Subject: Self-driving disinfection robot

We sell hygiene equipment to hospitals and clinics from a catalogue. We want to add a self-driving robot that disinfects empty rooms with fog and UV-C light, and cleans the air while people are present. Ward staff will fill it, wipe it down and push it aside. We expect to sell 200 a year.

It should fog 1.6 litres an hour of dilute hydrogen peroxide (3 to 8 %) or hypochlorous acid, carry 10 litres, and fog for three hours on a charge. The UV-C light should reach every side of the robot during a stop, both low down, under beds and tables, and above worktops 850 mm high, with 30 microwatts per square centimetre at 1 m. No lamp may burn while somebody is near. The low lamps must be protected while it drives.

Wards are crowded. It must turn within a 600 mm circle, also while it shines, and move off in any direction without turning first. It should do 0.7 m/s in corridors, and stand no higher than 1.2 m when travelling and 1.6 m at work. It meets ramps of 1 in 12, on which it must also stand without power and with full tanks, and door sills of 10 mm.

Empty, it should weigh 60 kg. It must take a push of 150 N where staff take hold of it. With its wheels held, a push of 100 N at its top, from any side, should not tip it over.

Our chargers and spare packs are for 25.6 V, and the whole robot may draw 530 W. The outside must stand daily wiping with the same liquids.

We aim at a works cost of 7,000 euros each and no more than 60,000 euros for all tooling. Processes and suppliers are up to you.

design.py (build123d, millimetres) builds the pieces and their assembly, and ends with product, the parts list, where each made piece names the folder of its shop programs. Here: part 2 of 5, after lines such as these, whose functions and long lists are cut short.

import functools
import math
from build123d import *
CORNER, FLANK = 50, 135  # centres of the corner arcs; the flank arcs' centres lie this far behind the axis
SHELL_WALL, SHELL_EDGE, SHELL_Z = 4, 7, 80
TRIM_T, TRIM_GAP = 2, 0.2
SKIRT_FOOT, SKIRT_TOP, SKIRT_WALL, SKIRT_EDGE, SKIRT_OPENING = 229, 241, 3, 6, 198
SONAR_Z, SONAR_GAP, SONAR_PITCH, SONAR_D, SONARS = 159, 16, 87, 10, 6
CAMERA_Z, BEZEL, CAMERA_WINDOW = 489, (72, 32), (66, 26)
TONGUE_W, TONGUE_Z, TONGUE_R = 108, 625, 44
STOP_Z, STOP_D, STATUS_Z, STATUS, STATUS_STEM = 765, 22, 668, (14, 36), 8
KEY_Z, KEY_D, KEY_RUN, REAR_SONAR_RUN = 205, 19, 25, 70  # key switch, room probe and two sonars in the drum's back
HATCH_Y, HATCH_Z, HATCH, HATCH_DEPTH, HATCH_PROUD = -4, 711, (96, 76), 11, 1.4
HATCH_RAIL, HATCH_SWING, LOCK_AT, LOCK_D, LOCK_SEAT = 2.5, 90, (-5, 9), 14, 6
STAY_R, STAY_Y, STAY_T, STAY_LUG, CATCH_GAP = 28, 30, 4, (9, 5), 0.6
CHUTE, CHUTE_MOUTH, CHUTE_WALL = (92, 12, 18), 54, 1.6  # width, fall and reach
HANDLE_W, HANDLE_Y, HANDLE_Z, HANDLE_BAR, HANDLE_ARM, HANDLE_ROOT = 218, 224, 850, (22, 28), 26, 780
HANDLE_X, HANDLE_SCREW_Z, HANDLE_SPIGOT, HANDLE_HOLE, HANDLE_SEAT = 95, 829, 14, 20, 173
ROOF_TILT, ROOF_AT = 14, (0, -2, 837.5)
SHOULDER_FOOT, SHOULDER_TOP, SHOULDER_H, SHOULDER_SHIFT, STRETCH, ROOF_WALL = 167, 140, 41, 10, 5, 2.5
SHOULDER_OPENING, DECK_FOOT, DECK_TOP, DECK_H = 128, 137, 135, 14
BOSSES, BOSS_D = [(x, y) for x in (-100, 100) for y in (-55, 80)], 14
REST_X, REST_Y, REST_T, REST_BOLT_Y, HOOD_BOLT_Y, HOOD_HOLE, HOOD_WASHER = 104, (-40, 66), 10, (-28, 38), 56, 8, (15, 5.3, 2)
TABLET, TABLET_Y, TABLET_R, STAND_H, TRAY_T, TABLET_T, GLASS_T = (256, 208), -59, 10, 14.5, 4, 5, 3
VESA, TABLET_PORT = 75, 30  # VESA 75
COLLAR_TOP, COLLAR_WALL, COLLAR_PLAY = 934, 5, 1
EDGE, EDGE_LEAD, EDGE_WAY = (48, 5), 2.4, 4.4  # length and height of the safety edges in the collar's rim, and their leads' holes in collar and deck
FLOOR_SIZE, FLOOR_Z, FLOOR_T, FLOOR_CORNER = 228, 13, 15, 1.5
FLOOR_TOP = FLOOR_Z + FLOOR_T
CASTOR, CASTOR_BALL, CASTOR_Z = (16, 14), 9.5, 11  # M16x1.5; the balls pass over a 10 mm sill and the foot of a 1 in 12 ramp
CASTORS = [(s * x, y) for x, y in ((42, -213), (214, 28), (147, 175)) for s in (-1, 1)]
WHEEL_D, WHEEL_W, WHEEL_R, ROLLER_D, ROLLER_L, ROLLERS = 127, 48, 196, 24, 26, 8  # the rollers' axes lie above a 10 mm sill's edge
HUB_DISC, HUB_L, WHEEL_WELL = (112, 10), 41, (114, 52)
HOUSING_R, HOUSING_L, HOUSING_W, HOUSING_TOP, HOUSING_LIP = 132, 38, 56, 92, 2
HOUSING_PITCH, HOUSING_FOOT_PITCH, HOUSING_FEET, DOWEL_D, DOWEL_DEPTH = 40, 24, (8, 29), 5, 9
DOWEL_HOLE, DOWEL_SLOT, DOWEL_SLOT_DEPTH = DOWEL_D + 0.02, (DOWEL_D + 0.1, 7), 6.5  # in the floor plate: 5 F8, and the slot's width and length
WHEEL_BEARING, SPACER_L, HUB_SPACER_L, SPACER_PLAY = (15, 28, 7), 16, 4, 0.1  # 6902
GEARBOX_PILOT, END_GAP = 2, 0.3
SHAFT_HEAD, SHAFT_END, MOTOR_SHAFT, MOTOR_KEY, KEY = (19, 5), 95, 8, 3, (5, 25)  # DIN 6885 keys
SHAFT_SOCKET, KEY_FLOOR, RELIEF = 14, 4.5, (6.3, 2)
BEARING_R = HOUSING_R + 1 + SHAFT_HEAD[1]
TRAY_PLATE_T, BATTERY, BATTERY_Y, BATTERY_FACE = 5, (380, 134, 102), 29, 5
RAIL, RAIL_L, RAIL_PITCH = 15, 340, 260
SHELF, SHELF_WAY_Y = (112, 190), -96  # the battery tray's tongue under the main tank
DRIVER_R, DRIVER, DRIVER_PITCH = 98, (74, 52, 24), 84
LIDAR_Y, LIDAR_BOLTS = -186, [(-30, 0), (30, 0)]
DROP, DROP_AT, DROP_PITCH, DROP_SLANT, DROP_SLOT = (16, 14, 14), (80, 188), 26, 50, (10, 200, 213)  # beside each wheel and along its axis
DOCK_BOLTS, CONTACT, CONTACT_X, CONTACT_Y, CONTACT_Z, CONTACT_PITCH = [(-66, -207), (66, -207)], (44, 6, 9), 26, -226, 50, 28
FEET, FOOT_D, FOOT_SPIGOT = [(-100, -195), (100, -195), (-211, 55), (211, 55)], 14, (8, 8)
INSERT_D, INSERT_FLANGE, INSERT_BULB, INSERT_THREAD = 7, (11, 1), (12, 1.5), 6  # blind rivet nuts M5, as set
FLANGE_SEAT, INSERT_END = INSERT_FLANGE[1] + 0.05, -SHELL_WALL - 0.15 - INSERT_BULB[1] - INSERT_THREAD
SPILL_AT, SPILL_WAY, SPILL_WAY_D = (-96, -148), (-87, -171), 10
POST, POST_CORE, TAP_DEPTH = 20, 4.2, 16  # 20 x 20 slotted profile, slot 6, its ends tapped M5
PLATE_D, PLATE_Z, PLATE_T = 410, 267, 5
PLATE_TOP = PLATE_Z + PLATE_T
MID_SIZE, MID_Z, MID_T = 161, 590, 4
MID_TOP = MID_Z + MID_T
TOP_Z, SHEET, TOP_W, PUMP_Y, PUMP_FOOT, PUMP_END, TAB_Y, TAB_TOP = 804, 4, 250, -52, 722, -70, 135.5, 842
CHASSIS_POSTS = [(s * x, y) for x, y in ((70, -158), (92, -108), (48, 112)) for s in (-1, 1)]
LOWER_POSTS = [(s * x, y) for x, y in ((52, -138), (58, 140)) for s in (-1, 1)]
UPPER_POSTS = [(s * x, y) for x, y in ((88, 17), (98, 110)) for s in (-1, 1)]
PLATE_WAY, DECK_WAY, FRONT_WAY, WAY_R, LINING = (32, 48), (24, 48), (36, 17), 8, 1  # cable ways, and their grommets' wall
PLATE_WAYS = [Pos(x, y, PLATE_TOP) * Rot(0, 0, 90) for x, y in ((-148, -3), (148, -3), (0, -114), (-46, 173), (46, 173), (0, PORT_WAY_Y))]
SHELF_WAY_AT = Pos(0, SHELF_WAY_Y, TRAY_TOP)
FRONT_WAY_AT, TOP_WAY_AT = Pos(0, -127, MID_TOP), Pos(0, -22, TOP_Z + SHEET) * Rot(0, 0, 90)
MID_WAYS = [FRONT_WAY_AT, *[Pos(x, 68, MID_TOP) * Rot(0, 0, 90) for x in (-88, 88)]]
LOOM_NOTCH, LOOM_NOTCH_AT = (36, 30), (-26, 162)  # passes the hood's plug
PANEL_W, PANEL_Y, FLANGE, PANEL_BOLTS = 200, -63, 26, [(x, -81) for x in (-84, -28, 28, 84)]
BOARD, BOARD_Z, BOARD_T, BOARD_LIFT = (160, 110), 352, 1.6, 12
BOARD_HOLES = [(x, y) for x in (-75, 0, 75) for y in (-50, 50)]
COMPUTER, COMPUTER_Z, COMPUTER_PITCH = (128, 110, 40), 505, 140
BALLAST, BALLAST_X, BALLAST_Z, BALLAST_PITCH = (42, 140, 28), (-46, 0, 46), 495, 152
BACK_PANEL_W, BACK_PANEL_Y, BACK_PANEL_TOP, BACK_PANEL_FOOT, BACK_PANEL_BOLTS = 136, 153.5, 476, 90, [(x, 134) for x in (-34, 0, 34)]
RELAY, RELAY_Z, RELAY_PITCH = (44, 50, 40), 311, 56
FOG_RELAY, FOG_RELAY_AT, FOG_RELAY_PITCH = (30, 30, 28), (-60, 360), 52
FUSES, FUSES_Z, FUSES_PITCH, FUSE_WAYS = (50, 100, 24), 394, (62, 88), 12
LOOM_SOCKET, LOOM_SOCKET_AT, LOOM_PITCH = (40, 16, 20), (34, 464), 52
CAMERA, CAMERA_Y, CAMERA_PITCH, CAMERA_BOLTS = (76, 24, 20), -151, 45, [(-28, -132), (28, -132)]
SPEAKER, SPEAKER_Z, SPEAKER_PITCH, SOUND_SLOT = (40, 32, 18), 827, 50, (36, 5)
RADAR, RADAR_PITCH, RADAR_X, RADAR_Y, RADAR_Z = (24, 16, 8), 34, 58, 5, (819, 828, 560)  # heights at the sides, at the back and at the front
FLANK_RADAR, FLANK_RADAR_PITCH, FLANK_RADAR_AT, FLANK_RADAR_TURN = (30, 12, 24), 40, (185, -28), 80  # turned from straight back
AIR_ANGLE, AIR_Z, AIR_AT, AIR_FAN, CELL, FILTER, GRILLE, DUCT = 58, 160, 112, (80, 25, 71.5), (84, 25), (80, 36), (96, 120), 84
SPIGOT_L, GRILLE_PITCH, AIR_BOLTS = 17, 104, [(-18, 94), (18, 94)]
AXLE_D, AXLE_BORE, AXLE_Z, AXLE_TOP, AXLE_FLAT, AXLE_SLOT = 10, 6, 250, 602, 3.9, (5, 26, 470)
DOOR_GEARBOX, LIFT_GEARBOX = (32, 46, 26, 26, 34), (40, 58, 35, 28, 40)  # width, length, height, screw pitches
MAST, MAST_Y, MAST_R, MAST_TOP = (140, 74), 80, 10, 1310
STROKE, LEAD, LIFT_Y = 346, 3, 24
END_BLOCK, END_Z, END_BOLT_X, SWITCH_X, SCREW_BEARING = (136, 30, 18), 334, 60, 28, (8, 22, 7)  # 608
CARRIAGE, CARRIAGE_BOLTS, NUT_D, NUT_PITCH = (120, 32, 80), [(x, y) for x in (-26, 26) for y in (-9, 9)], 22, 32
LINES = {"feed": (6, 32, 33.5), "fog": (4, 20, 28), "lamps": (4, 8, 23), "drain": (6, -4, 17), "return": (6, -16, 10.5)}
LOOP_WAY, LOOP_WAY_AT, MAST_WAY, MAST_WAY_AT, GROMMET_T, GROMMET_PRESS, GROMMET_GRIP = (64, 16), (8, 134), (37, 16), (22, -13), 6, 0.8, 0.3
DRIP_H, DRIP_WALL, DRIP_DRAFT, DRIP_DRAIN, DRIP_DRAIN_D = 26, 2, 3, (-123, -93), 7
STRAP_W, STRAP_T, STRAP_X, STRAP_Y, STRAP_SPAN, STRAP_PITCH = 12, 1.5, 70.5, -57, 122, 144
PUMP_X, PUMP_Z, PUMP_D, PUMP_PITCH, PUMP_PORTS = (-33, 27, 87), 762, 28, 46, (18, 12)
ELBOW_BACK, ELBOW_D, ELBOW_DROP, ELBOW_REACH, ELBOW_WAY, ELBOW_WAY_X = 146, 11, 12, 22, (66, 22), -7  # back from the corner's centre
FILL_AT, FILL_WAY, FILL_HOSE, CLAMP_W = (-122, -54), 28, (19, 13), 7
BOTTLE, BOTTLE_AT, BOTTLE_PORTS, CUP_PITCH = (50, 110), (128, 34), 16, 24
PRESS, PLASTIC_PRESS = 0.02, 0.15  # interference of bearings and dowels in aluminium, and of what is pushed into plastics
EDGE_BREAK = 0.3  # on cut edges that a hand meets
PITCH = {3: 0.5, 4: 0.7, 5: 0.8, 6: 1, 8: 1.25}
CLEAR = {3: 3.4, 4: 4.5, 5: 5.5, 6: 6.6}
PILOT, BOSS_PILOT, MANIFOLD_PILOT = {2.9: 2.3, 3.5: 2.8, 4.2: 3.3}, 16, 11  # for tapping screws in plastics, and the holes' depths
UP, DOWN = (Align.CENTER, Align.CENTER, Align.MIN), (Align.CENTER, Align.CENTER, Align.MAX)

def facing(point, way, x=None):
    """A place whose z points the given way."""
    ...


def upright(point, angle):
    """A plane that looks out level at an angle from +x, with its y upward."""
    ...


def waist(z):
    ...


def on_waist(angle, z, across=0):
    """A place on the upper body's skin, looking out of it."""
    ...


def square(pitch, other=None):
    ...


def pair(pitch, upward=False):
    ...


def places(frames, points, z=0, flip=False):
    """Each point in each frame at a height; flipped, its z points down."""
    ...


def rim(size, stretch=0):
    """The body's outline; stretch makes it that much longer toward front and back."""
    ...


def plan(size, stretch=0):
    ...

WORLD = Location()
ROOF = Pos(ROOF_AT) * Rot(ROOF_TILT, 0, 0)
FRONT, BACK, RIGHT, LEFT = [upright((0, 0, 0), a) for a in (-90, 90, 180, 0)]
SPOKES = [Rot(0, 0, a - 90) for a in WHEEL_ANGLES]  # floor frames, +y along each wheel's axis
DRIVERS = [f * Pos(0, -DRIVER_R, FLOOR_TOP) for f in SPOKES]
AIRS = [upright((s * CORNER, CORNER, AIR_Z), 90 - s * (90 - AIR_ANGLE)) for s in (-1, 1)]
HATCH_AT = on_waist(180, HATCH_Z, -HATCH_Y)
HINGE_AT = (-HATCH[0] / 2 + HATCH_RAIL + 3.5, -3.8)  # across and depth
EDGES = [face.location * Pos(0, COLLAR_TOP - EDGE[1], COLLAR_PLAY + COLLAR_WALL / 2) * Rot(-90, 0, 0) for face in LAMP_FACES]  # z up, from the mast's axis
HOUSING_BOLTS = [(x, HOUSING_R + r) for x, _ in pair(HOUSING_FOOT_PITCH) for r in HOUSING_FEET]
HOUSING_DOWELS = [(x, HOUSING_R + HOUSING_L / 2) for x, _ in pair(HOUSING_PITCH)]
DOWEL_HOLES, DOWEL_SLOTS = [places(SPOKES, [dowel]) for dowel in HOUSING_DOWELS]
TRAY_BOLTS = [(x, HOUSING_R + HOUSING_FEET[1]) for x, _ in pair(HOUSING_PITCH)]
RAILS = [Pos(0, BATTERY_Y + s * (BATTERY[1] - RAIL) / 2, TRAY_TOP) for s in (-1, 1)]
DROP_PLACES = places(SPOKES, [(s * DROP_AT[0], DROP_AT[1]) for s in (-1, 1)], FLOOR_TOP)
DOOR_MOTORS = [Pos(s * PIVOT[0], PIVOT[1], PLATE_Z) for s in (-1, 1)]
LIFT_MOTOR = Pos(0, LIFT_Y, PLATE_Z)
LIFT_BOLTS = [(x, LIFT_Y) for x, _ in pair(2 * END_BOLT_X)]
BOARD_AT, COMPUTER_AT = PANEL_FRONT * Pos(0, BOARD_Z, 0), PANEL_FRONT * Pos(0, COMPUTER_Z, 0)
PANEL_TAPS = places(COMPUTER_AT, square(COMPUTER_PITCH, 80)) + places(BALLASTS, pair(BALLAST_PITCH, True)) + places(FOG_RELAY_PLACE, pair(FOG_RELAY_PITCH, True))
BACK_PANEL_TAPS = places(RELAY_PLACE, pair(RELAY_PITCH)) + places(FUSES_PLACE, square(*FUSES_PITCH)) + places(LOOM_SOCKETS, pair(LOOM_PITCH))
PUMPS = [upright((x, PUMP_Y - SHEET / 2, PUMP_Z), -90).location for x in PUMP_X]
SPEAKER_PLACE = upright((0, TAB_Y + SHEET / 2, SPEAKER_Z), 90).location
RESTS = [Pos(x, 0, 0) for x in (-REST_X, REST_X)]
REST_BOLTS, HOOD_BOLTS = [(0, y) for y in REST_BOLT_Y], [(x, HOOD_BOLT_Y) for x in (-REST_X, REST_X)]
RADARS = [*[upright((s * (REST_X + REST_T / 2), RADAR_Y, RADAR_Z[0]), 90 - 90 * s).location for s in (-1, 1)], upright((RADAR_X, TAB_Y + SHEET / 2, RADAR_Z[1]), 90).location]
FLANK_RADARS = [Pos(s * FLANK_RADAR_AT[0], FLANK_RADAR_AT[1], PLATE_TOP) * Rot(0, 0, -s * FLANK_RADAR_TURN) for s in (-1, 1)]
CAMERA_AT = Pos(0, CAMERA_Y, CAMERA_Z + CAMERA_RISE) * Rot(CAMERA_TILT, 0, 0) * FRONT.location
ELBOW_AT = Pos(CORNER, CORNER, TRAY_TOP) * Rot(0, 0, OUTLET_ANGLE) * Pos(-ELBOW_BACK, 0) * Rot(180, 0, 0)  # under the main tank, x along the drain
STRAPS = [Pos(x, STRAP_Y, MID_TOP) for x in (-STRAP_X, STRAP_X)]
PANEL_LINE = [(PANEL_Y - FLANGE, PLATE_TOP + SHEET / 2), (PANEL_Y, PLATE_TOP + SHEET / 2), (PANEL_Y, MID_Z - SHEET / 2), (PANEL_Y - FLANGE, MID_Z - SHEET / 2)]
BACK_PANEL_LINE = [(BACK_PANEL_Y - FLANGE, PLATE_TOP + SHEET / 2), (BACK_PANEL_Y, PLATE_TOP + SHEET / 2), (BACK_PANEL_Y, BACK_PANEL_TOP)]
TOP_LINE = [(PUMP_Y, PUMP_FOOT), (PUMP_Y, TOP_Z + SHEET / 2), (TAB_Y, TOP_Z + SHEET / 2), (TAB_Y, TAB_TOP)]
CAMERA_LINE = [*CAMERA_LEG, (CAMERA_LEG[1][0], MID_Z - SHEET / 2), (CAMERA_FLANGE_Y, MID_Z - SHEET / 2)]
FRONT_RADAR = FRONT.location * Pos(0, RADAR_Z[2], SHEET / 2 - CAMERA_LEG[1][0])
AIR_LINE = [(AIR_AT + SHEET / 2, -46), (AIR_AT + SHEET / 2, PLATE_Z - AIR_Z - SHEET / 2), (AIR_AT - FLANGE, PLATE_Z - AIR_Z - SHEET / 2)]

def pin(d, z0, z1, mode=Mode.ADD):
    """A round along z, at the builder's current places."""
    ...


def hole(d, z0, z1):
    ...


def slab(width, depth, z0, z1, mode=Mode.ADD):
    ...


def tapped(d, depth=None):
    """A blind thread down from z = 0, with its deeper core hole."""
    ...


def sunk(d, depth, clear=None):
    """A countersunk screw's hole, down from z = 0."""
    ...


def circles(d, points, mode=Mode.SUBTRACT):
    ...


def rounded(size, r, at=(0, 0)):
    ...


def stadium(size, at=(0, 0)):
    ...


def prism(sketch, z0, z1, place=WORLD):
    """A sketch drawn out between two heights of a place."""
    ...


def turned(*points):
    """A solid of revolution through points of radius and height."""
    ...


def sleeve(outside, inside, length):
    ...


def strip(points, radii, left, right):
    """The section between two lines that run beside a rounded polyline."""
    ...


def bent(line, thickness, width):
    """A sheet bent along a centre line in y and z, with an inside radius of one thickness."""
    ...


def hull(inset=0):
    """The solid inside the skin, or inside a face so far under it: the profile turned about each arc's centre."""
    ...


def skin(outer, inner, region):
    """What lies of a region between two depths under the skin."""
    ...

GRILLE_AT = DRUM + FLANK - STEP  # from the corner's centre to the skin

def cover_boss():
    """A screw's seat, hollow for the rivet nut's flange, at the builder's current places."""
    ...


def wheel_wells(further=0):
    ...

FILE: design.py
def make_camera_glass():
    with BuildPart() as glass:
        with BuildSketch():
            SlotOverall(CAMERA_WINDOW[0] - 4.2, CAMERA_WINDOW[1] - 4.2)
        extrude(amount=2)
    return glass.part


def make_tongue():
    """The black panel that runs from the deck over the shoulder and down the front."""
    foot, top = [(ROOF * Pos(0, y, z)).position for y, z in ((-SHOULDER_FOOT - STRETCH, 0), (SHOULDER_SHIFT - SHOULDER_TOP - STRETCH, SHOULDER_H))]
    knee = foot + (top - foot) * ((waist(foot.Z) + foot.Y) / (foot.Y - top.Y))
    line = [(waist(TONGUE_Z - 5) + FLANK, TONGUE_Z - 5), (FLANK - knee.Y, knee.Z + 2.5), (FLANK - top.Y, top.Z + 2.5)]
    with BuildPart() as tongue:
        with BuildSketch(Plane((0, FLANK, 0), x_dir=(0, -1, 0), z_dir=(-1, 0, 0)).rotated((0, 0, -15))):
            add(strip(line, [4], -TRIM_GAP, -TRIM_GAP - TRIM_T))
        revolve(axis=Axis((0, FLANK, 0), (0, 0, 1)), revolution_arc=30)
        add(prism(rounded((TONGUE_W, 400), TONGUE_R, (0, TONGUE_Z + 200)), 100, 200, FRONT), mode=Mode.INTERSECT)
        with Locations(on_waist(-90, STOP_Z)):
            pin(STOP_D + 10, 0.5, 3)
            hole(STOP_D + 0.3, -1, 4)  # 22 mm panel hole, IEC 60947-5-1
        add(prism(rounded((STATUS[0] + 0.4, STATUS[1] + 0.4), 3), -1, 4, on_waist(-90, STATUS_Z)), mode=Mode.SUBTRACT)
    return tongue.part


# ---- Roof

def shoulder_body(inset=0, foot=0):
    def level(z):
        part = z / SHOULDER_H
        size = SHOULDER_FOOT + (SHOULDER_TOP - SHOULDER_FOOT) * part - 1.21 * inset
        return Pos(0, SHOULDER_SHIFT * part + 0.13 * inset, z) * plan(size, STRETCH)
    with BuildPart() as body:
        loft([level(foot), level(SHOULDER_H - inset)], ruled=True)
        fillet(body.faces().sort_by(Axis.Z)[-1].edges(), 5 - inset)
    return body.part


def make_shoulder():
    with BuildPart() as shoulder:
        add(shoulder_body())
        add(shoulder_body(ROOF_WALL, -1), mode=Mode.SUBTRACT)
        add(prism(Pos(0, SHOULDER_SHIFT) * plan(SHOULDER_OPENING, STRETCH), 30, 45), mode=Mode.SUBTRACT)
    return shoulder.part


def deck_body(inset=0, foot=0):
    with BuildPart() as body:
        loft([Pos(0, SHOULDER_SHIFT, z) * plan(DECK_FOOT + (DECK_TOP - DECK_FOOT) * z / DECK_H - inset, STRETCH) for z in (foot, DECK_H - inset)], ruled=True)
        fillet(body.faces().sort_by(Axis.Z)[-1].edges(), 5 - inset)
    return body.part


def through_deck(x, y):
    """Where an upright line, measured from the mast's axis, passes the slanted deck."""
    tilt = math.radians(ROOF_TILT)
    return x, (MAST_Y + y - ROOF_AT[1] + (SHOULDER_H + DECK_H - ROOF_WALL / 2) * math.sin(tilt)) / math.cos(tilt)


def mast_opening():
    return rounded((MAST[0] + 3, MAST[1] / math.cos(math.radians(ROOF_TILT)) + 4), MAST_R + 1, through_deck(0, 0))


EDGE_WAYS = [through_deck(p.position.X, p.position.Y) for p in EDGES]
TABLET_BOLTS = [(x, y + TABLET_Y) for x, y in square(VESA)]


def make_deck():
    with BuildPart() as deck:
        add(deck_body())
        add(deck_body(ROOF_WALL, -1), mode=Mode.SUBTRACT)
        with BuildSketch():
            add(mast_opening())
            circles(CLEAR[4], TABLET_BOLTS, Mode.ADD)
            circles(HOOD_HOLE, HOOD_BOLTS, Mode.ADD)
            circles(TABLET_PORT, [(0, TABLET_Y)], Mode.ADD)
            circles(EDGE_WAY, EDGE_WAYS, Mode.ADD)
        extrude(amount=DECK_H + 1, mode=Mode.SUBTRACT)
    return deck.part


def make_collar():
    """Steadies the mast where it leaves the deck; a safety edge lies flush in its rim before each lamp slot."""
    with BuildPart() as collar:
        with BuildSketch(Plane.XY.offset(890)):
            RectangleRounded(MAST[0] + 2 * (COLLAR_PLAY + COLLAR_WALL), MAST[1] + 2 * (COLLAR_PLAY + COLLAR_WALL), MAST_R + COLLAR_PLAY + COLLAR_WALL)
            RectangleRounded(MAST[0] + 2 * COLLAR_PLAY, MAST[1] + 2 * COLLAR_PLAY, MAST_R + COLLAR_PLAY, mode=Mode.SUBTRACT)
        extrude(amount=COLLAR_TOP - 890)
        chamfer(collar.faces().sort_by(Axis.Z)[-1].edges(), 1)
        with Locations(*EDGES):
            slab(EDGE[0] + 0.6, COLLAR_WALL + 2, 0, EDGE[1], Mode.SUBTRACT)
            hole(EDGE_LEAD, 890 - COLLAR_TOP, 0)
        split(bisect_by=Plane(Pos(0, -MAST_Y, 0) * ROOF).offset(SHOULDER_H + DECK_H), keep=Keep.TOP)
    return collar.part


def make_safety_edge():
    """A finger in a lamp slot presses it and so stops the sinking mast, which creeps at 10 mm/s over its last 60 mm and runs on by less than 1 mm."""
    with BuildPart() as edge:
        slab(EDGE[0], COLLAR_WALL, 0, EDGE[1])
        fillet(edge.faces().sort_by(Axis.Z)[-1].edges().filter_by(Axis.X), 1.5)
    return edge.part


def make_boss(d, length, bore, depth=None):
    """A bonded plastic boss: a pilot hole for a tapping screw in its foot, or a bore right through."""
    with BuildPart() as boss:
        pin(d, 0, length)
        hole(bore, 0, depth or length)
    return boss.part


def make_roof_boss():
    return make_boss(BOSS_D, SHOULDER_H + DECK_H - ROOF_WALL, PILOT[4.2], BOSS_PILOT)


def make_hood_sleeve():
    """Its wide bore lets the collar be centred on the mast before the hood is screwed down."""
    return make_boss(BOSS_D, SHOULDER_H + DECK_H - ROOF_WALL, HOOD_HOLE)


REST_TAPS = places(ROOF, [(0, HOOD_BOLT_Y)], -SHELL_WALL), places(WORLD, REST_BOLTS, TOP_Z + SHEET, True)
REST_RADAR = places(upright((REST_T / 2, RADAR_Y, RADAR_Z[0]), 0).location, pair(RADAR_PITCH))


def make_hood_rest():
    """Stands on the top deck and carries the hood by its roof, so that the band takes up the mouldings' scatter."""
    with BuildPart() as rest:
        with Locations((0, sum(REST_Y) / 2, 0)):
            slab(REST_T, REST_Y[1] - REST_Y[0], TOP_Z + SHEET, COLLAR_TOP)
        split(bisect_by=Plane(ROOF).offset(-SHELL_WALL), keep=Keep.BOTTOM)
        with Locations(*REST_TAPS[0], *REST_TAPS[1]):
            tapped(5)
        with Locations(*REST_RADAR):
            hole(3, -REST_T, 0)
    return rest.part


def make_tablet_stand():
    with BuildPart() as stand:
        with BuildSketch():
            RectangleRounded(VESA + 14, VESA + 14, 7)
            RectangleRounded(VESA + 9, VESA + 9, 4.5, mode=Mode.SUBTRACT)
            circles(12, square(VESA), Mode.ADD)
            circles(CLEAR[4], square(VESA))
        extrude(amount=STAND_H)
    return stand.part


def make_tablet_tray():
    with BuildPart() as tray:
        with BuildSketch():
            RectangleRounded(*TABLET, TABLET_R)
            circles(CLEAR[4], square(VESA))
            circles(TABLET_PORT, [(0, 0)])
        extrude(amount=TRAY_T)
    return tray.part


def make_tablet():
    with BuildPart() as tablet:
        add(prism(rounded((TABLET[0] - 2, TABLET[1] - 2), TABLET_R - 1), 0, TABLET_T))
        with Locations(*square(VESA)):
            hole(4, 0, TABLET_T - 0.3)
        slab(14, 7, -8, 0)  # USB-C plug
    return tablet.part


def make_tablet_glass():
    with BuildPart() as glass:
        add(prism(rounded(TABLET, TABLET_R), 0, GLASS_T))
        fillet(glass.faces().sort_by(Axis.Z)[-1].edges(), 1.5)
    return glass.part


def handle_body(inset=0):
    """The handle's solid, or with an inset the hollow in its underside."""
    with BuildPart() as body:
        with BuildSketch(Plane.XY.offset(HANDLE_ROOT - 20)):
            add(rounded((HANDLE_W - 2 * inset, 200 - 2 * inset), 32 - inset, (0, HANDLE_Y - 100)))
            add(rounded((HANDLE_W - 2 * (HANDLE_ARM - inset), 200 + 2 * inset), 14 + inset, (0, HANDLE_Y - HANDLE_BAR[0] - 100)), mode=Mode.SUBTRACT)
        extrude(amount=HANDLE_Z - inset - HANDLE_ROOT + 20)
        if not inset:
            fillet(body.faces().sort_by(Axis.Z)[-1].edges(), 5)
        side = [(140, HANDLE_ROOT - 4), (HANDLE_Y - HANDLE_BAR[0] + 2, HANDLE_Z - HANDLE_BAR[1] - 3), (HANDLE_Y + 5, HANDLE_Z - HANDLE_BAR[1] + 2)]
        with BuildSketch(Plane.YZ):
            Polygon(*[(y, z - inset) for y, z in side], (HANDLE_Y + 5, HANDLE_Z + 5), (140, HANDLE_Z + 5), align=None)
        extrude(amount=HANDLE_W, both=True, mode=Mode.INTERSECT)
        add(hull(-0.4 - inset), mode=Mode.SUBTRACT)
    return body.part


def make_handle():
    """Its spigots pass through the shell and bear on the top deck, so that a push goes into the frame."""
    screws = places(BACK.location, [(x, HANDLE_SCREW_Z) for x in (-HANDLE_X, HANDLE_X)])
    with BuildPart() as handle:
        add(handle_body())
        add(handle_body(2.5), mode=Mode.SUBTRACT)
        with Locations(*screws):
            pin(HANDLE_SPIGOT, TAB_Y + SHEET / 2, HANDLE_SEAT)
            slab(HANDLE_ARM - 3, 4, HANDLE_SEAT - 12, HANDLE_SEAT)
            hole(CLEAR[6], TAB_Y, HANDLE_SEAT)
            hole(12.6, HANDLE_SEAT, HANDLE_Y)
    return handle.part


# ---- Filling hatch, in its own frame: x across, y up, z out of the skin

def hatch_layer(outer, inner, sketch):
    return HATCH_AT.inverse() * skin(outer, inner, prism(sketch, -HATCH_DEPTH, 5, HATCH_AT))


HATCH_OPENING = (HATCH[0] - 2 * HATCH_RAIL, HATCH[1] - 2 * HATCH_RAIL)


def barbs(half, z_wall, z_tip, width=20):
    """A barb on the top and the bottom wall of a spigot; the walls spring in, and the barbs catch behind the shell."""
    with Locations(Pos(0, half, 0), Rot(0, 0, 180) * Pos(0, half, 0)):
        add(prism(Face(Wire.make_polygon([(-0.5, z_tip), (0, z_tip), (0.9, z_wall - 0.5), (0.9, z_wall), (-0.5, z_wall)])), -width / 2, width / 2, Plane.YZ))


def make_hatch_frame():
    with BuildPart() as frame:
        add(hatch_layer(-HATCH_PROUD, -TRIM_GAP, rounded((HATCH[0] + 5, HATCH[1] + 5), 9)))
        add(hatch_layer(-HATCH_PROUD, 15, rounded((HATCH[0] - 0.5, HATCH[1] - 0.5), 7)))
        add(prism(rounded(HATCH_OPENING, 1), -15, 5), mode=Mode.SUBTRACT)
        with Locations((HATCH_OPENING[0] / 2, 0, 0)):
            slab(4.4, 40, -HATCH_DEPTH, -7.5)  # the lid shuts on this ledge
        barbs(HATCH[1] / 2 - 0.25, -SHELL_WALL - CATCH_GAP, -HATCH_DEPTH)
        with Locations(Pos(HINGE_AT[0], 0, HINGE_AT[1]) * Rot(90, 0, 0)):
            hole(2.1, -HATCH[1] / 2, HATCH[1] / 2)  # the shell keeps the pins in
    return frame.part


def make_hatch():
    """Two cheeks stiffen the lid; when it is open, their lugs bear on the back of the frame."""
    width, height = HATCH_OPENING[0] - 0.8, HATCH_OPENING[1] - 0.8
    hinge, behind = Plane((HINGE_AT[0], 0, HINGE_AT[1]), (1, 0, 0), (0, -1, 0)), HATCH_DEPTH + HINGE_AT[1]
    with BuildSketch() as lug:
        with Locations((-behind, 1 - STAY_R)):
            Rectangle(*STAY_LUG[::-1], align=(Align.MAX, Align.MIN))
    with BuildSketch() as cheek:
        Circle(STAY_R)
        Rectangle(STAY_R, STAY_R, align=(Align.MIN, Align.MAX), mode=Mode.INTERSECT)
        Polygon((0, 6), (0, -8), (STAY_R - 2, -8), (width - 8, -2.5), (width - 8, 6), align=None)
        with Locations((-behind - STAY_LUG[1], 1 - STAY_R)):
            Rectangle(behind + STAY_LUG[1] + 1, STAY_LUG[0], align=(Align.MIN, Align.MIN))
    with BuildPart() as lid:
        for s in (-1, 1):
            add(HATCH_AT.inverse() * (hull(0) & HATCH_AT * prism(cheek.sketch, s * STAY_Y, s * (STAY_Y + STAY_T), hinge)))
            add(prism(lug.sketch, s * STAY_Y, s * (HATCH[1] / 2 - 0.5), hinge))
        add(hatch_layer(-HATCH_PROUD, 1, rounded((width / 2 - HINGE_AT[0], height), 2, ((width / 2 + HINGE_AT[0]) / 2, 0))))
        with Locations((width / 2 - 2, 0, 0)):
            slab(3, 40, -7.5, -3)
        with Locations(LOCK_AT):
            pin(LOCK_D + 6, -LOCK_SEAT, 0)
            hole(LOCK_D + 0.3, -LOCK_SEAT, 3)
            hole(LOCK_D + 3.4, 0.8, 3)
        with Locations(Pos(HINGE_AT[0], 0, HINGE_AT[1]) * Rot(90, 0, 0)):
            pin(5.8, -height / 2, height / 2)
            for end in (-1, 1):
                with Locations((0, 0, end * height / 2)):
                    hole(2.3, -8, 8)
    return lid.part


def make_drip_chute():
    """Bonded under the hatch's sill, it sheds what is dribbled in filling 4 mm inside the drip tray's rim."""
    (width, fall, reach), top, sill = CHUTE, 0.15 - HATCH[1] / 2, -HATCH_DEPTH

    def trough(inset, profile):
        half = [(width / 2 - inset, 0), (width / 2 - inset, sill - 3 + inset), (CHUTE_MOUTH / 2 - inset, inset - reach), (CHUTE_MOUTH / 2 - inset, -reach - 1)]
        with BuildPart() as part:
            with BuildSketch(Plane.XZ.offset(-top)):
                Polygon(*half, *[(-x, z) for x, z in half[::-1]], align=None)
            extrude(amount=fall)
            with BuildSketch(Plane.YZ):
                Polygon(*[(top - down, z) for down, z in profile], align=None)
            extrude(amount=width, both=True, mode=Mode.INTERSECT)
        return part.part
    with BuildPart() as chute:
        add(trough(0, [(0, 0), (0, sill), (1, sill), (1, -reach), (fall, -reach), (4, sill + 2), (4, 0)]))
        add(trough(CHUTE_WALL, [(0, sill + 0.5), (0, -reach), (fall - 1.5 * CHUTE_WALL, -reach), (1.5, sill + 0.5)]), mode=Mode.SUBTRACT)
        with Locations((0, top)):
            slab(21, 2.4, sill, 0, Mode.SUBTRACT)  # room for the frame's barb
        add(HATCH_AT.inverse() * hull(SHELL_WALL + 1), mode=Mode.INTERSECT)
    return chute.part

def make_lock_barrel():
    return turned((4.6, -HATCH_DEPTH), (LOCK_D / 2, -HATCH_DEPTH), (LOCK_D / 2, 0.8), (LOCK_D / 2 + 1.5, 0.8), (LOCK_D / 2 + 1.2, 2.6), (4.6, 2.6))


def make_lock_plug():
    with BuildPart() as plug:
        pin(9, -HATCH_DEPTH - 1, 2.4)
        slab(1.6, 6.5, -6, 3, Mode.SUBTRACT)
        reach = HATCH[1] / 2 + 1.5 - LOCK_AT[1]
        add(prism(stadium((12, reach + 6), (0, reach / 2 - 3)), -HATCH_DEPTH - 2.4, -HATCH_DEPTH - 0.4))
    return plug.part


# ---- Chassis

FLOOR_TAPS = places(DRIVERS, pair(DRIVER_PITCH)) + places(Pos(0, LIDAR_Y), LIDAR_BOLTS) + places(WORLD, DOCK_BOLTS)


def make_floor_plate():
    """Its weight keeps the robot upright. No screw stands out under it; the wheels stand in notches of its rim, and the drop sensors look out through slots."""
    with BuildPart() as plate:
        with BuildSketch() as outline:
            add(plan(FLOOR_SIZE))
            add(wheel_wells(WHEEL_W), mode=Mode.SUBTRACT)
            with Locations(*places(SPOKES, [(s * DROP_AT[0], DROP_SLOT[1] + 25) for s in (-1, 1)])):
                RectangleRounded(DROP_SLOT[0], 50, 3, mode=Mode.SUBTRACT)
            edge = rim(FLOOR_SIZE)
            fillet([v for line in outline.edges().filter_by(GeomType.LINE) for v in line.vertices() if edge.distance_to(v) < 0.01], FLOOR_CORNER)
            circles(DOWEL_HOLE, DOWEL_HOLES)
            circles(4, FLOOR_TAPS)
            circles(3, places(DROP_PLACES, pair(DROP_PITCH)))
            circles(6, [SPILL_AT])
            circles(CASTOR[0], CASTORS)
        extrude(amount=FLOOR_T)
        chamfer([e for k in (0, -1) for e in plate.faces().sort_by(Axis.Z)[k].outer_wire().edges()], EDGE_BREAK)
        with BuildSketch(Plane.XY.offset(FLOOR_T)):  # one dowel places each wheel housing; the other, in a slot that points at the first, only aims it
            with Locations(*DOWEL_SLOTS):
                SlotOverall(*DOWEL_SLOT[::-1])
        extrude(amount=-DOWEL_SLOT_DEPTH, mode=Mode.SUBTRACT)
        with Locations(*places(SPOKES, HOUSING_BOLTS, flip=True)):
            sunk(6, FLOOR_T)
        with Locations(*places(WORLD, CHASSIS_POSTS, flip=True)):
            sunk(5, FLOOR_T)
        with Locations(*places(WORLD, FEET, flip=True)):
            sunk(5, FLOOR_T, FOOT_SPIGOT[0] + 0.2)
    return plate.part


CASTOR_BALL_Z = CASTOR_Z + CASTOR_BALL / 2 - FLOOR_Z


def make_castor():
    """Two stand at the plate's rim between each pair of wheels. Pushed so hard that it rocks, the robot comes down on their balls and rolls away."""
    with BuildPart() as castor:
        pin(CASTOR[0], 0, CASTOR[1])
        with Locations((0, 0, CASTOR_BALL_Z)):
            Sphere(CASTOR_BALL / 2 + 0.02, mode=Mode.SUBTRACT)
        with BuildSketch(Plane.XY.offset(CASTOR[1])):
            RegularPolygon(4, 6, major_radius=False)
        extrude(amount=-4, mode=Mode.SUBTRACT)
    return castor.part


def make_castor_ball():
    with BuildPart() as ball:
        Sphere(CASTOR_BALL / 2)
    return ball.part


def make_wheel_housing():
    """z runs outward along the wheel's axis from the gearbox's face; y is up."""
    below, above = FLOOR_TOP - WHEEL_D / 2, HOUSING_TOP - WHEEL_D / 2
    with BuildPart() as housing:
        with Locations((0, (below + above) / 2, 0)):
            slab(HOUSING_W, above - below, 0, HOUSING_L)
        hole(WHEEL_BEARING[1] - PRESS, 0, HOUSING_L - HOUSING_LIP)
        hole(WHEEL_BEARING[1] - 4, 0, HOUSING_L)
        chamfer(housing.faces().sort_by(Axis.Z)[0].inner_wires()[0].edges(), 0.5)
        with Locations(*places(WORLD, square(HOUSING_PITCH), flip=True)):
            tapped(4)
        with Locations(*[facing((x, below, r - HOUSING_R), (0, -1, 0)) for x, r in HOUSING_BOLTS]):
            tapped(6)
        with Locations(*[facing((x, below, r - HOUSING_R), (0, -1, 0)) for x, r in HOUSING_DOWELS]):
            hole(DOWEL_D - PRESS, -DOWEL_DEPTH, 0)
        with Locations(*[facing((x, above, r - HOUSING_R), (0, 1, 0)) for x, r in TRAY_BOLTS]):
            tapped(5)
    return housing.part


JOURNAL_END = SHAFT_HEAD[1] + 2 * WHEEL_BEARING[2] + SPACER_L
SEAT_END = JOURNAL_END + HUB_SPACER_L + HUB_L - 0.5
KEY_AT = JOURNAL_END + HUB_SPACER_L + HUB_L / 2
JOURNAL = WHEEL_BEARING[0] / 2
SHAFT_PROFILE = [(SHAFT_HEAD[0] / 2, 0), (SHAFT_HEAD[0] / 2, SHAFT_HEAD[1]), (JOURNAL, SHAFT_HEAD[1]), (JOURNAL, JOURNAL_END), (JOURNAL - 0.02, JOURNAL_END + 0.5),
                 (JOURNAL - 0.02, SEAT_END - 0.5), (JOURNAL - 0.52, SEAT_END), (4, SEAT_END), (4, SHAFT_END - 1), (3, SHAFT_END)]


def make_wheel_shaft():
    """The gearbox's keyed shaft enters its head; the wheel is keyed to its seat. It bears 1300 N along the axle at the rollers; a 10 mm sill asks 250 N."""
    with BuildPart() as shaft:
        add(turned((0, 0), *SHAFT_PROFILE, (0, SHAFT_END)))
        with Locations((0, 0, SEAT_END)):
            add(sleeve(9, *RELIEF), mode=Mode.SUBTRACT)  # thread relief
        hole(MOTOR_SHAFT, 0, SHAFT_SOCKET)
        add(prism(stadium((MOTOR_KEY, 2 * SHAFT_SOCKET - 1)), 3, SHAFT_HEAD[0], Plane((0, 0, 0), (-1, 0, 0), (0, 1, 0))), mode=Mode.SUBTRACT)
        add(prism(stadium(KEY, (0, KEY_AT)), KEY_FLOOR, 10, Plane((0, 0, 0), (-1, 0, 0), (0, 1, 0))), mode=Mode.SUBTRACT)
    return shaft.part


def make_wheel_key():
    with BuildPart() as key:
        add(prism(stadium(KEY), KEY_FLOOR, KEY_FLOOR + KEY[0], Plane((0, 0, 0), (-1, 0, 0), (0, 1, 0))))
    return key.part


def make_wheel_spacer(length=SPACER_L):
    return sleeve(SHAFT_HEAD[0], WHEEL_BEARING[0] + SPACER_PLAY, length)


def make_hub_spacer():
    return make_wheel_spacer(HUB_SPACER_L)


def make_outer_spacer(length=SPACER_L):
    """Lies between the outer rings. It is ground to length together with the wheel spacer, so that neither the press nor the wheel's nut loads the balls."""
    return sleeve(WHEEL_BEARING[1] - 0.1, WHEEL_BEARING[1] - 4, length)


def make_bearing_sleeve():
    """Keeps the inner bearing from wandering; the end gap before the gearbox's pilot takes up the stack's scatter."""
    return make_outer_spacer(BEARING_R - HOUSING_R - GEARBOX_PILOT - END_GAP)


ROLLER_PLACES = [Pos(0, 0, WHEEL_W * (0.25 + row / 2)) * Rot(0, 0, (k + row / 2) * 360 / ROLLERS) * Pos(0, (ROLLER_D - WHEEL_D) / 2, 0) * Rot(0, 90, 0)
                 for row in (0, 1) for k in range(ROLLERS)]


def make_omni_hub():
    with BuildPart() as hub:
        for row in (0.25, 0.75):
            pin(HUB_DISC[0], WHEEL_W * row - HUB_DISC[1] / 2, WHEEL_W * row + HUB_DISC[1] / 2)
        pin(34, 0, HUB_L)
        with Locations(*ROLLER_PLACES):
            Box(12, ROLLER_D + 2, ROLLER_L + 1, mode=Mode.SUBTRACT)
            Cylinder(2, ROLLER_L + 4)
        with PolarLocations(27, 6):
            hole(14, 0, HUB_L)
        hole(WHEEL_BEARING[0], 0, HUB_L)
        with Locations((0, JOURNAL, 0)):
            slab(KEY[0], 4.6, 0, HUB_L, Mode.SUBTRACT)
    return hub.part


def make_roller():
    end = math.sqrt((WHEEL_D / 2) ** 2 - (ROLLER_L / 2) ** 2) - (WHEEL_D - ROLLER_D) / 2
    with BuildPart() as roller:
        with BuildSketch(Plane.XZ):
            with BuildLine():
                ThreePointArc((end, -ROLLER_L / 2), (ROLLER_D / 2, 0), (end, ROLLER_L / 2))
                Polyline((end, ROLLER_L / 2), (2, ROLLER_L / 2), (2, -ROLLER_L / 2), (end, -ROLLER_L / 2))
            make_face()
        revolve(axis=Axis.Z)
    return roller.part


def make_wheel_motor():
    with BuildPart() as motor:
        add(prism(rounded((50, 50), 4), -6, 0))
        pin(42, -44, -6)  # planetary gearbox
        pin(41, -98, -44)
        pin(36, -112, -98)  # spring-applied brake
        pin(30, -121, -112)  # encoder
        pin(WHEEL_BEARING[1] - 0.05, 0, GEARBOX_PILOT)
        hole(SHAFT_HEAD[0] + 2, 0, GEARBOX_PILOT)
        hole(12.2, -12, 0)
        hole(24.2, -17, -12)
        with Locations(*square(HOUSING_PITCH)):
            hole(CLEAR[4], -6, 0)
        with Locations((22, 0, -74)):
            Box(6, 10, 14)  # socket
    return motor.part


def make_wheel_motor_shaft():
    with BuildPart() as shaft:
        pin(24, -16.9, -12.1)  # planet carrier
        pin(12, -12.1, 0)
        pin(MOTOR_SHAFT - 0.02, 0, 14)
        with Locations((0, 4, 0)):
            slab(MOTOR_KEY - 0.02, 2.6, 2, 12)
    return shaft.part


def make_battery_tray():
    """Lies on the three wheel housings and ties them together; its front arms and its tongue carry the main tank."""
    with BuildPart() as tray:
        with BuildSketch():
            add(rounded((RAIL_L, BATTERY[1]), 8, (0, BATTERY_Y)))
            with Locations(*places(SPOKES, [(0, (HOUSING_R + HOUSING_L) / 2)])):
                RectangleRounded(HOUSING_W, HOUSING_R + HOUSING_L, 6)
            add(rounded(SHELF, 8, (0, -SHELF[1] / 2)))
            circles(CLEAR[5], places(RAILS, pair(RAIL_PITCH)))
            ways(PLATE_WAY, [SHELF_WAY_AT])
            ways(ELBOW_WAY, places(ELBOW_AT, [(ELBOW_WAY_X, 0)], flip=True))
        extrude(amount=TRAY_PLATE_T)
        with Locations(*places(SPOKES, TRAY_BOLTS, TRAY_PLATE_T)):
            sunk(5, TRAY_PLATE_T)
    return tray.part


RAIL_END = facing((RAIL_L / 2, 0, RAIL / 2), (1, 0, 0))


def make_battery_rail():
    """The battery slides in between two of them and is screwed to their ends."""
    with BuildPart() as rail:
        slab(RAIL_L, RAIL, 0, RAIL)
        with Locations(*pair(RAIL_PITCH)):
            hole(5, 0, RAIL)
        with Locations(RAIL_END):
            tapped(5)
    return rail.part


def eared(size, points, screw=4, ear=3, sockets=()):
    """A bought box that stands on z = 0, with an ear for each screw and sockets of x, y, z and size."""
    with BuildPart() as unit:
        add(prism(rounded(size[:2], 3), 0, size[2]))
        with BuildSketch():
            for x, y in points:
                sideways = abs(x) > size[0] / 2
                add(rounded((22, 12) if sideways else (12, 22), 4, (x - math.copysign(5, x), y) if sideways else (x, y - math.copysign(5, y))))
            circles(CLEAR[screw], points)
        extrude(amount=ear)
        for *at, socket in sockets:
            with Locations(tuple(at)):
                Box(*socket)
    return unit.part


def make_battery():
    """Its face at x = 0 carries the plugs, the main fuse and a grip; rebates in its lower edges take the rails."""
    length, width, height = BATTERY
    with BuildPart() as battery:
        Box(*BATTERY, align=(Align.MAX, Align.CENTER, Align.MIN))
        fillet(battery.faces().sort_by(Axis.Z)[-1].edges(), 3)
        with Locations(*[(-BATTERY_FACE - length / 2, y) for _, y in pair(width, True)]):
            slab(length, 2 * RAIL + 1, 0, RAIL + 0.5, Mode.SUBTRACT)
        with Locations(LEFT.location):
            with Locations(*[(y, RAIL / 2) for y, _ in pair(width - RAIL)]):
                hole(CLEAR[5], -BATTERY_FACE, 0)
            for y, z, size in ((-34, 77, (36, 22)), (-44, 43, (16, 20)), (36, 77, (36, 14))):  # main plug, charge plug, fuse holder
                with Locations((y, z)):
                    slab(*size, 0, 16)
            with Locations((15, 43)):
                slab(90, 12, 0, 28)
                slab(74, 12, 0, 21, Mode.SUBTRACT)
    return battery.part


def make_driver():
    return eared(DRIVER, pair(DRIVER_PITCH), sockets=[(0, s * (DRIVER[1] / 2 + 3), 12, (50, 6, 12)) for s in (-1, 1)])


def make_lidar():
    with BuildPart() as lidar:
        add(eared((46, 46, 28), LIDAR_BOLTS, sockets=[(0, 25, 14, (14, 4, 8))]))
        pin(42, 28, 52)
        chamfer(lidar.faces().sort_by(Axis.Z)[-1].edges(), 2)
    return lidar.part


def make_drop_sensor():
    """Its lens looks outward and down, at the floor 20 mm beyond the wheel."""
    with BuildPart() as sensor:
        add(eared(DROP, pair(DROP_PITCH), 3))
        with Locations(Pos(0, DROP[1] / 2 - 1, DROP[2] - 3) * Rot(DROP_SLANT - 180, 0, 0)):
            pin(6, 0, 5)
    return sensor.part


FOOT_L = SHELL_Z - FLANGE_SEAT - FLOOR_TOP - SKIRT_WALL


def make_shell_foot():
    """Its spigot stands in the floor plate."""
    with BuildPart() as foot:
        pin(FOOT_D, 0, FOOT_L)
        pin(FOOT_SPIGOT[0], -FOOT_SPIGOT[1], 0)
        chamfer(foot.faces().sort_by(Axis.Z)[0].edges(), 0.4)
        hole(CLEAR[5], -FOOT_SPIGOT[1], FOOT_L)
    return foot.part


def make_shell_insert():
    """Set from outside, it grips the wall between its flange and its bulb, and its ribs bite into the hole. What is screwed to it bears on the flange."""
    r, under, fold = INSERT_D / 2, FLANGE_SEAT - INSERT_FLANGE[1], INSERT_END + INSERT_THREAD
    bulb = [(r, fold), (INSERT_BULB[0] / 2, fold), (INSERT_BULB[0] / 2, fold + INSERT_BULB[1]), (r, fold + INSERT_BULB[1])]
    flange = [(r, under), (INSERT_FLANGE[0] / 2, under), (INSERT_FLANGE[0] / 2, FLANGE_SEAT), (2.8, FLANGE_SEAT)]
    return turned((2.5, INSERT_END), (r, INSERT_END), *bulb, *flange, (2.8, fold), (2.5, fold))


def make_lift_pillar():
    length = END_Z - END_BLOCK[2] - PLATE_TOP
    with BuildPart() as pillar:
        add(sleeve(FOOT_D, 5 - PITCH[5], length))
        hole(5, 0, TAP_DEPTH)
        hole(5, length - TAP_DEPTH, length)
    return pillar.part


def make_sonar():
    with BuildPart() as sonar:
        add(prism(rounded((16, 32), 4), -15, -SHELL_WALL - 0.3))
        with Locations(*pair(SONAR_GAP, True)):
            pin(SONAR_D - 0.1, -5, 0.1)
            with Locations((0, 0, 0.1)):
                Cone(SONAR_D / 2 + 0.4, SONAR_D / 2 - 0.3, 0.9, align=UP)  # the rubber sleeve's lip
    return sonar.part


# ---- Frame

def post_section():
    with BuildSketch() as sketch:
        RectangleRounded(POST, POST, 1.5)
        with PolarLocations(0, 4):
            Polygon((10.1, -3.1), (10.1, 3.1), (8.2, 3.1), (8.2, 5.5), (6.7, 5.5), (4, 2.8), (4, -2.8), (6.7, -5.5), (8.2, -5.5), (8.2, -3.1), align=None, mode=Mode.SUBTRACT)
        Circle(POST_CORE / 2, mode=Mode.SUBTRACT)
    return sketch.sketch


def make_post(length):
    with BuildPart() as post:
        extrude(post_section(), amount=length)
        hole(5, 0, TAP_DEPTH)
        hole(5, length - TAP_DEPTH, length)
    return post.part


def make_chassis_post():
    return make_post(PLATE_Z - FLOOR_TOP)


def make_lower_post():
    return make_post(MID_Z - PLATE_TOP)


def make_upper_post():
    return make_post(TOP_Z - MID_TOP)


def gearbox_bolts(box):
    return [(x, y - 6) for x, y in square(*box[3:])]


AIR_TOPS = [air.location * Rot(-90, 0, 0) * Rot(0, 0, 180) for air in AIRS]  # z up, y outward


def ways(size, spots, mode=Mode.SUBTRACT):
    with Locations(*[Pos(0, 0, -p.position.Z) * p for p in spots]):
        RectangleRounded(*size, WAY_R, mode=mode)


def make_edge_grommet(size, sheet):
    """Lines a cable way: its flange lies on z = 0, and its bead catches under the sheet."""
    ring = lambda by: rounded([s + 2 * by for s in size], WAY_R + by)
    with BuildPart() as grommet:
        add(prism(ring(2), 0, LINING))
        add(prism(ring(-0.05), -sheet - 0.2, 0))
        extrude(Pos(0, 0, -sheet - 0.2) * ring(0.5), amount=-1.5, taper=25)
        add(prism(ring(-LINING), -sheet - 2, LINING), mode=Mode.SUBTRACT)
    return grommet.part


def make_spill_grommet():
    r = SPILL_WAY_D / 2
    return turned((r - 1.5, LINING), (r + 2, LINING), (r + 2, 0), (r - 0.05, 0), (r - 0.05, -PLATE_T - 0.2), (r + 0.5, -PLATE_T - 0.2), (r - 0.5, -PLATE_T - 2), (r - 1.5, -PLATE_T - 2))


def make_line_grommet(size, middle, column):
    """Squeezed into its way, it grips the five lines to the mast; they enter by its slit."""
    lanes = [(line[0], line[column] - middle[0]) for line in LINES.values()]
    with BuildPart() as grommet:
        with BuildSketch():
            SlotOverall(*[s + GROMMET_PRESS for s in size])
            for d, x in lanes:
                circles(d - GROMMET_GRIP, [(x, 0)])
            Rectangle(lanes[0][1] - lanes[-1][1], 1.5, mode=Mode.SUBTRACT)
        extrude(amount=GROMMET_T)
    return grommet.part


def make_loop_grommet():
    return make_line_grommet(LOOP_WAY, LOOP_WAY_AT, 1)


def make_mast_grommet():
    return make_line_grommet(MAST_WAY, MAST_WAY_AT, 2)


def make_chassis_plate():
    with BuildPart() as plate:
        with BuildSketch():
            Circle(PLATE_D / 2)
            circles(CLEAR[5], CHASSIS_POSTS + LOWER_POSTS + LIFT_BOLTS)
            circles(CLEAR[4], PANEL_BOLTS + BACK_PANEL_BOLTS + places(LIFT_MOTOR, gearbox_bolts(LIFT_GEARBOX)) + places(AIR_TOPS, AIR_BOLTS))
            circles(CLEAR[3], places(DOOR_MOTORS, gearbox_bolts(DOOR_GEARBOX)))
            circles(17, DOOR_MOTORS + [LIFT_MOTOR])
            circles(3, places(FLANK_RADARS, pair(FLANK_RADAR_PITCH)))
            circles(FILL_WAY, [FILL_AT])
            circles(SPILL_WAY_D, [SPILL_WAY])
            ways(PLATE_WAY, PLATE_WAYS)
        extrude(amount=PLATE_T)
    return plate.part


MID_TAPS = places(STRAPS, pair(STRAP_PITCH, True)) + places(Pos(BOTTLE_AT), pair(CUP_PITCH, True))


def make_mid_deck():
    with BuildPart() as deck:
        with BuildSketch():
            add(plan(MID_SIZE))
            circles(20, DOOR_MOTORS, Mode.ADD)
            add(rounded((MAST[0] + 6, MAST[1] + 6), 6, (0, MAST_Y)), mode=Mode.SUBTRACT)
            add(rounded((CARRIAGE[0] + 6, CARRIAGE[1] + 28), 4, (0, LIFT_Y + 10)), mode=Mode.SUBTRACT)
            add(stadium(LOOP_WAY, LOOP_WAY_AT), mode=Mode.SUBTRACT)
            add(rounded(LOOM_NOTCH, 6, LOOM_NOTCH_AT), mode=Mode.SUBTRACT)
            ways(FRONT_WAY, MID_WAYS)
            circles(CLEAR[5], LOWER_POSTS + UPPER_POSTS)
            circles(CLEAR[4], CAMERA_BOLTS)
            circles(AXLE_D + 2, DOOR_MOTORS)
            circles(4, MID_TAPS)
            circles(6, [DRIP_DRAIN])
            circles(FILL_WAY, [FILL_AT])
        extrude(amount=MID_T)
        with Locations(*places(WORLD, PANEL_BOLTS, MID_T)):
            sunk(4, MID_T)
    return deck.part


TAB_NUTS = places(FRONT.location, [(x, HANDLE_SCREW_Z) for x in (-HANDLE_X, HANDLE_X)], SHEET / 2 - TAB_Y)
TAB_TAPS = places(SPEAKER_PLACE, pair(SPEAKER_PITCH)) + places(RADARS[2], pair(RADAR_PITCH))


def make_top_deck():
    """Its front flange carries the pumps and stops short of the filler; its rear tab carries the handle."""
    with BuildPart() as deck:
        add(bent(TOP_LINE, SHEET, TOP_W))
        with BuildSketch(Plane.XY.offset(PUMP_FOOT)):
            add(rounded((MAST[0] + 6, MAST[1] + 6), 8, (0, MAST_Y)))
            with Locations(*[(s * (TOP_W / 2 + 25), 160) for s in (-1, 1)]):
                RectangleRounded(86, 76, 4)
            with Locations((PUMP_END, PUMP_Y + 1.5 * SHEET)):
                Rectangle(TOP_W, 4 * SHEET, align=(Align.MAX, Align.MAX))
            circles(CLEAR[5], UPPER_POSTS + LIFT_BOLTS + places(RESTS, REST_BOLTS), Mode.ADD)
            circles(12, [(0, LIFT_Y)], Mode.ADD)
            circles(18, [(-SWITCH_X, LIFT_Y)], Mode.ADD)
            ways(DECK_WAY, [TOP_WAY_AT], Mode.ADD)
        extrude(amount=TAB_TOP, mode=Mode.SUBTRACT)
        with Locations(*PUMPS):
            hole(PUMP_D + 1, -SHEET, 0)
            with Locations(*pair(PUMP_PITCH)):
                hole(3, -SHEET, 0)
        with Locations(*TAB_NUTS):
            hole(8.7, -SHEET, 0)
        with Locations(*TAB_TAPS):
            hole(3, -SHEET, 0)
    return deck.part


def make_panel():
    """Carries the electrics, and braces the frame sideways."""
    with BuildPart() as panel:
        add(bent(PANEL_LINE, SHEET, PANEL_W))
        with Locations(*PANEL_TAPS, *places(WORLD, PANEL_BOLTS, PLATE_TOP + SHEET), *places(WORLD, PANEL_BOLTS, MID_Z)):
            hole(4, -SHEET, 0)
        with Locations(*places(BOARD_AT, BOARD_HOLES)):
            hole(3, -SHEET, 0)
    return panel.part


def make_back_panel():
    """Stands behind the mast, right inside the service opening; its foot lies between the posts."""
    with BuildPart() as panel:
        add(bent(BACK_PANEL_LINE, SHEET, BACK_PANEL_W))
        with Locations(*[(s * (BACK_PANEL_FOOT + BACK_PANEL_W) / 2, BACK_PANEL_Y) for s in (-1, 1)]):
            slab(BACK_PANEL_W, 3 * FLANGE, PLATE_TOP, PLATE_TOP + 2 * SHEET, Mode.SUBTRACT)
        with Locations(*BACK_PANEL_TAPS, *places(WORLD, BACK_PANEL_BOLTS, PLATE_TOP + SHEET)):
            hole(4, -SHEET, 0)
    return panel.part


def make_camera_bracket():
    """Its upright leg carries the front presence sensor; its bent foot tips the camera toward the floor."""
    with BuildPart() as bracket:
        add(bent(CAMERA_LINE, SHEET, 82))
        with Locations(*places(WORLD, CAMERA_BOLTS, MID_Z)):
            hole(4, -SHEET, 0)
        with Locations(FRONT_RADAR):
            hole(10, -SHEET, 0)
            with Locations(*pair(RADAR_PITCH)):
                hole(3, -SHEET, 0)
        with Locations(*places(CAMERA_AT, pair(CAMERA_PITCH))):
            hole(CLEAR[3], -SHEET, 0)
        with Locations(CAMERA_AT):
            hole(14, -SHEET, 0)
        with Locations(FRONT_WAY_AT):
            slab(FRONT_WAY[0] + 3, FRONT_WAY[1] + 1.2, -MID_T - SHEET, -MID_T, Mode.SUBTRACT)
    return bracket.part


def make_camera():
    with BuildPart() as camera:
        add(prism(stadium(CAMERA[:2]), 0, CAMERA[2]))
        with Locations((-22, 0), (0, 0), (22, 0)):
            pin(11, CAMERA[2], CAMERA[2] + 1)
        with Locations(*pair(CAMERA_PITCH)):
            hole(3, 0, 6)
    return camera.part


def make_control_board():
    with BuildPart() as board:
        with BuildSketch():
            Rectangle(*BOARD)
            circles(3.2, BOARD_HOLES)
        extrude(amount=BOARD_T)
    return board.part


def make_computer():
    with BuildPart() as computer:
        add(eared(COMPUTER, square(COMPUTER_PITCH, 80), sockets=[(x, -COMPUTER[1] / 2, 15.5, (14, 4, 10)) for x in range(-50, 51, 20)]))
        with GridLocations(8, 1, 14, 1):
            slab(4, COMPUTER[1], COMPUTER[2] - 8, COMPUTER[2], Mode.SUBTRACT)
    return computer.part


def make_ballast():
    return eared(BALLAST, pair(BALLAST_PITCH, True), sockets=[(x, y, 17.5, (34, 4, 10)) for x, y in pair(BALLAST[1], True)])


def make_relay():
    return eared(RELAY, pair(RELAY_PITCH), sockets=[(x, y, 23, (4, 42, 24)) for x, y in pair(RELAY[0])])


def make_fog_relay():
    return eared(FOG_RELAY, pair(FOG_RELAY_PITCH, True), sockets=[(-FOG_RELAY[0] / 2, 0, 17, (4, 24, 14))])


def make_fuse_block():
    with BuildPart() as block:
        add(eared((*FUSES[:2], FUSES[2] - 8), square(*FUSES_PITCH), sockets=[(x, y, 9, (4, 72, 12)) for x, y in pair(FUSES[0])]))
        with GridLocations(1, 8, 1, FUSE_WAYS):
            slab(11, 4, FUSES[2] - 8, FUSES[2])
    return block.part


def make_loom_socket():
    return eared(LOOM_SOCKET, pair(LOOM_PITCH), sockets=[(0, LOOM_SOCKET[1] / 2 + 5, 12, (30, 10, 12))])


def make_radar():
    """Looks through the plastic of the hood."""
    return eared(RADAR, pair(RADAR_PITCH), 3)


def make_flank_radar():
    """Looks along its y through the lower shell, from 40 to 160 degrees off the front."""
    return eared(FLANK_RADAR, pair(FLANK_RADAR_PITCH), 3)

def make_probe():
    """Its slotted cap stands in the room's air."""
    with BuildPart() as probe:
        add(make_panel_switch(KEY_D, KEY_D + 5, 27))
        with GridLocations(1, 4, 1, 3):
            slab(12, 2, 2, 5, Mode.SUBTRACT)
    return probe.part


def make_speaker():
    with BuildPart() as speaker:
        add(eared(SPEAKER, pair(SPEAKER_PITCH), 3))
        hole(26, SPEAKER[2] - 2, SPEAKER[2])
    return speaker.part


def make_panel_switch(d, head, depth):
    """A switch for a round panel hole: its collar bears on z = 0."""
    return turned((0, -depth), (d / 2 - 1, -depth), (d / 2 - 1, -16), (d / 2, -16), (d / 2, 0), (head / 2, 0), (head / 2, 3), (head / 2 - 2, 5), (0, 5))


def make_stop_knob():
    return turned((0, 0), (9, 0), (9, 6), (16, 8), (16, 14), (13, 17), (0, 19))


def make_key_switch():
    with BuildPart() as switch:
        add(make_panel_switch(KEY_D, KEY_D + 5, 27))
        slab(2, 9, 0, 5, Mode.SUBTRACT)
    return switch.part


def make_release_button():
    """While it is held, the live bar opens the wheels' brakes: with the key off, the stop button down or the battery at its reserve."""
    with BuildPart() as button:
        add(make_panel_switch(KEY_D, KEY_D + 5, 22))
        pin(KEY_D - 5, 5, 6.5)
    return button.part


def make_status_light():
    with BuildPart() as light:
        add(prism(rounded(STATUS, 3), 0, 2.8))
        pin(STATUS_STEM - 0.1, -8, 0)
        with Locations((0, 0, -SHELL_WALL - 0.3)):
            Cone(STATUS_STEM / 2 - 0.2, STATUS_STEM / 2 + 0.4, 2.5, align=DOWN)
    return light.part


# ---- Air cleaners

def make_air_bracket():
    with BuildPart() as bracket:
        add(bent(AIR_LINE, SHEET, 92))
        with Locations(*[(s * 46, 100, 0) for s in (-1, 1)]):
            slab(36, 60, 46, 120, Mode.SUBTRACT)
        with Locations(BACK.location * Pos(0, 0, AIR_AT)):
            hole(AIR_FAN[0] - 4, 0, SHEET)
            with Locations(*square(AIR_FAN[2])):
                hole(CLEAR[4], 0, SHEET)
        with Locations(*places(WORLD, AIR_BOLTS, PLATE_Z - AIR_Z)):
            hole(4, -SHEET, 0)
    return bracket.part


def make_fan(size, depth, pitch, screw):
    with BuildPart() as fan:
        with BuildSketch():
            RectangleRounded(size, size, size / 16)
            circles(size - 3, [(0, 0)])
            circles(CLEAR[screw], square(pitch))
        extrude(amount=depth)
        pin(0.42 * size, 0, depth - 2)
        slab(size - 1, 3, 0, 2)
        slab(3, size - 1, 0, 2)
        with PolarLocations(0.32 * size, 7), Locations(Pos(0, 0, depth / 2) * Rot(40, 0, 0)):
            Box(0.27 * size, 0.2 * size, 1)
    return fan.part


def make_plasma_cell():
    with BuildPart() as cell:
        with BuildSketch():
            RectangleRounded(CELL[0], CELL[0], 4)
            with GridLocations(8, 1, 8, 1):
                Rectangle(6.5, 62, mode=Mode.SUBTRACT)
        extrude(amount=CELL[1])
        with Locations(*square(AIR_FAN[2])):
            hole(4, 0, 10)
    return cell.part


DUCT_L = GRILLE_AT - (AIR_AT + SHEET + CELL[1])


def make_grille():
    """Screwed to the drum, it carries the filter; z = 0 is the skin. Air comes in through grille, filter, cell and fan, and leaves by the louvres and the fog head."""
    drum = lambda over: Pos(0, 0, -GRILLE_AT) * Cylinder(GRILLE_AT + over, 2 * GRILLE[1], rotation=(90, 0, 0), mode=Mode.PRIVATE)
    with BuildPart() as grille:
        add((prism(rounded(GRILLE, 9), -SPIGOT_L, 5) & drum(TRIM_T + TRIM_GAP)) - drum(TRIM_GAP))
        with BuildSketch() as duct:
            RectangleRounded(DUCT, DUCT, 5)
            RectangleRounded(FILTER[0], FILTER[0], 3, mode=Mode.SUBTRACT)
        add(prism(duct.sketch, -SPIGOT_L, 5) & drum(1))
        with BuildSketch(Plane.XY.offset(-10)):
            with GridLocations(1, 8, 1, 9):
                SlotOverall(70, 5)
        extrude(amount=15, mode=Mode.SUBTRACT)
        with Locations(*pair(GRILLE_PITCH, True)):
            cover_boss()
    return grille.part


def make_filter():
    with BuildPart() as pack:
        add(prism(rounded((FILTER[0] + PLASTIC_PRESS, FILTER[0] + PLASTIC_PRESS), 3), 0, FILTER[1]))
        with GridLocations(7, 1, 10, 1):
            slab(3.5, FILTER[0] - 10, 3, FILTER[1], Mode.SUBTRACT)  # pleats
    return pack.part
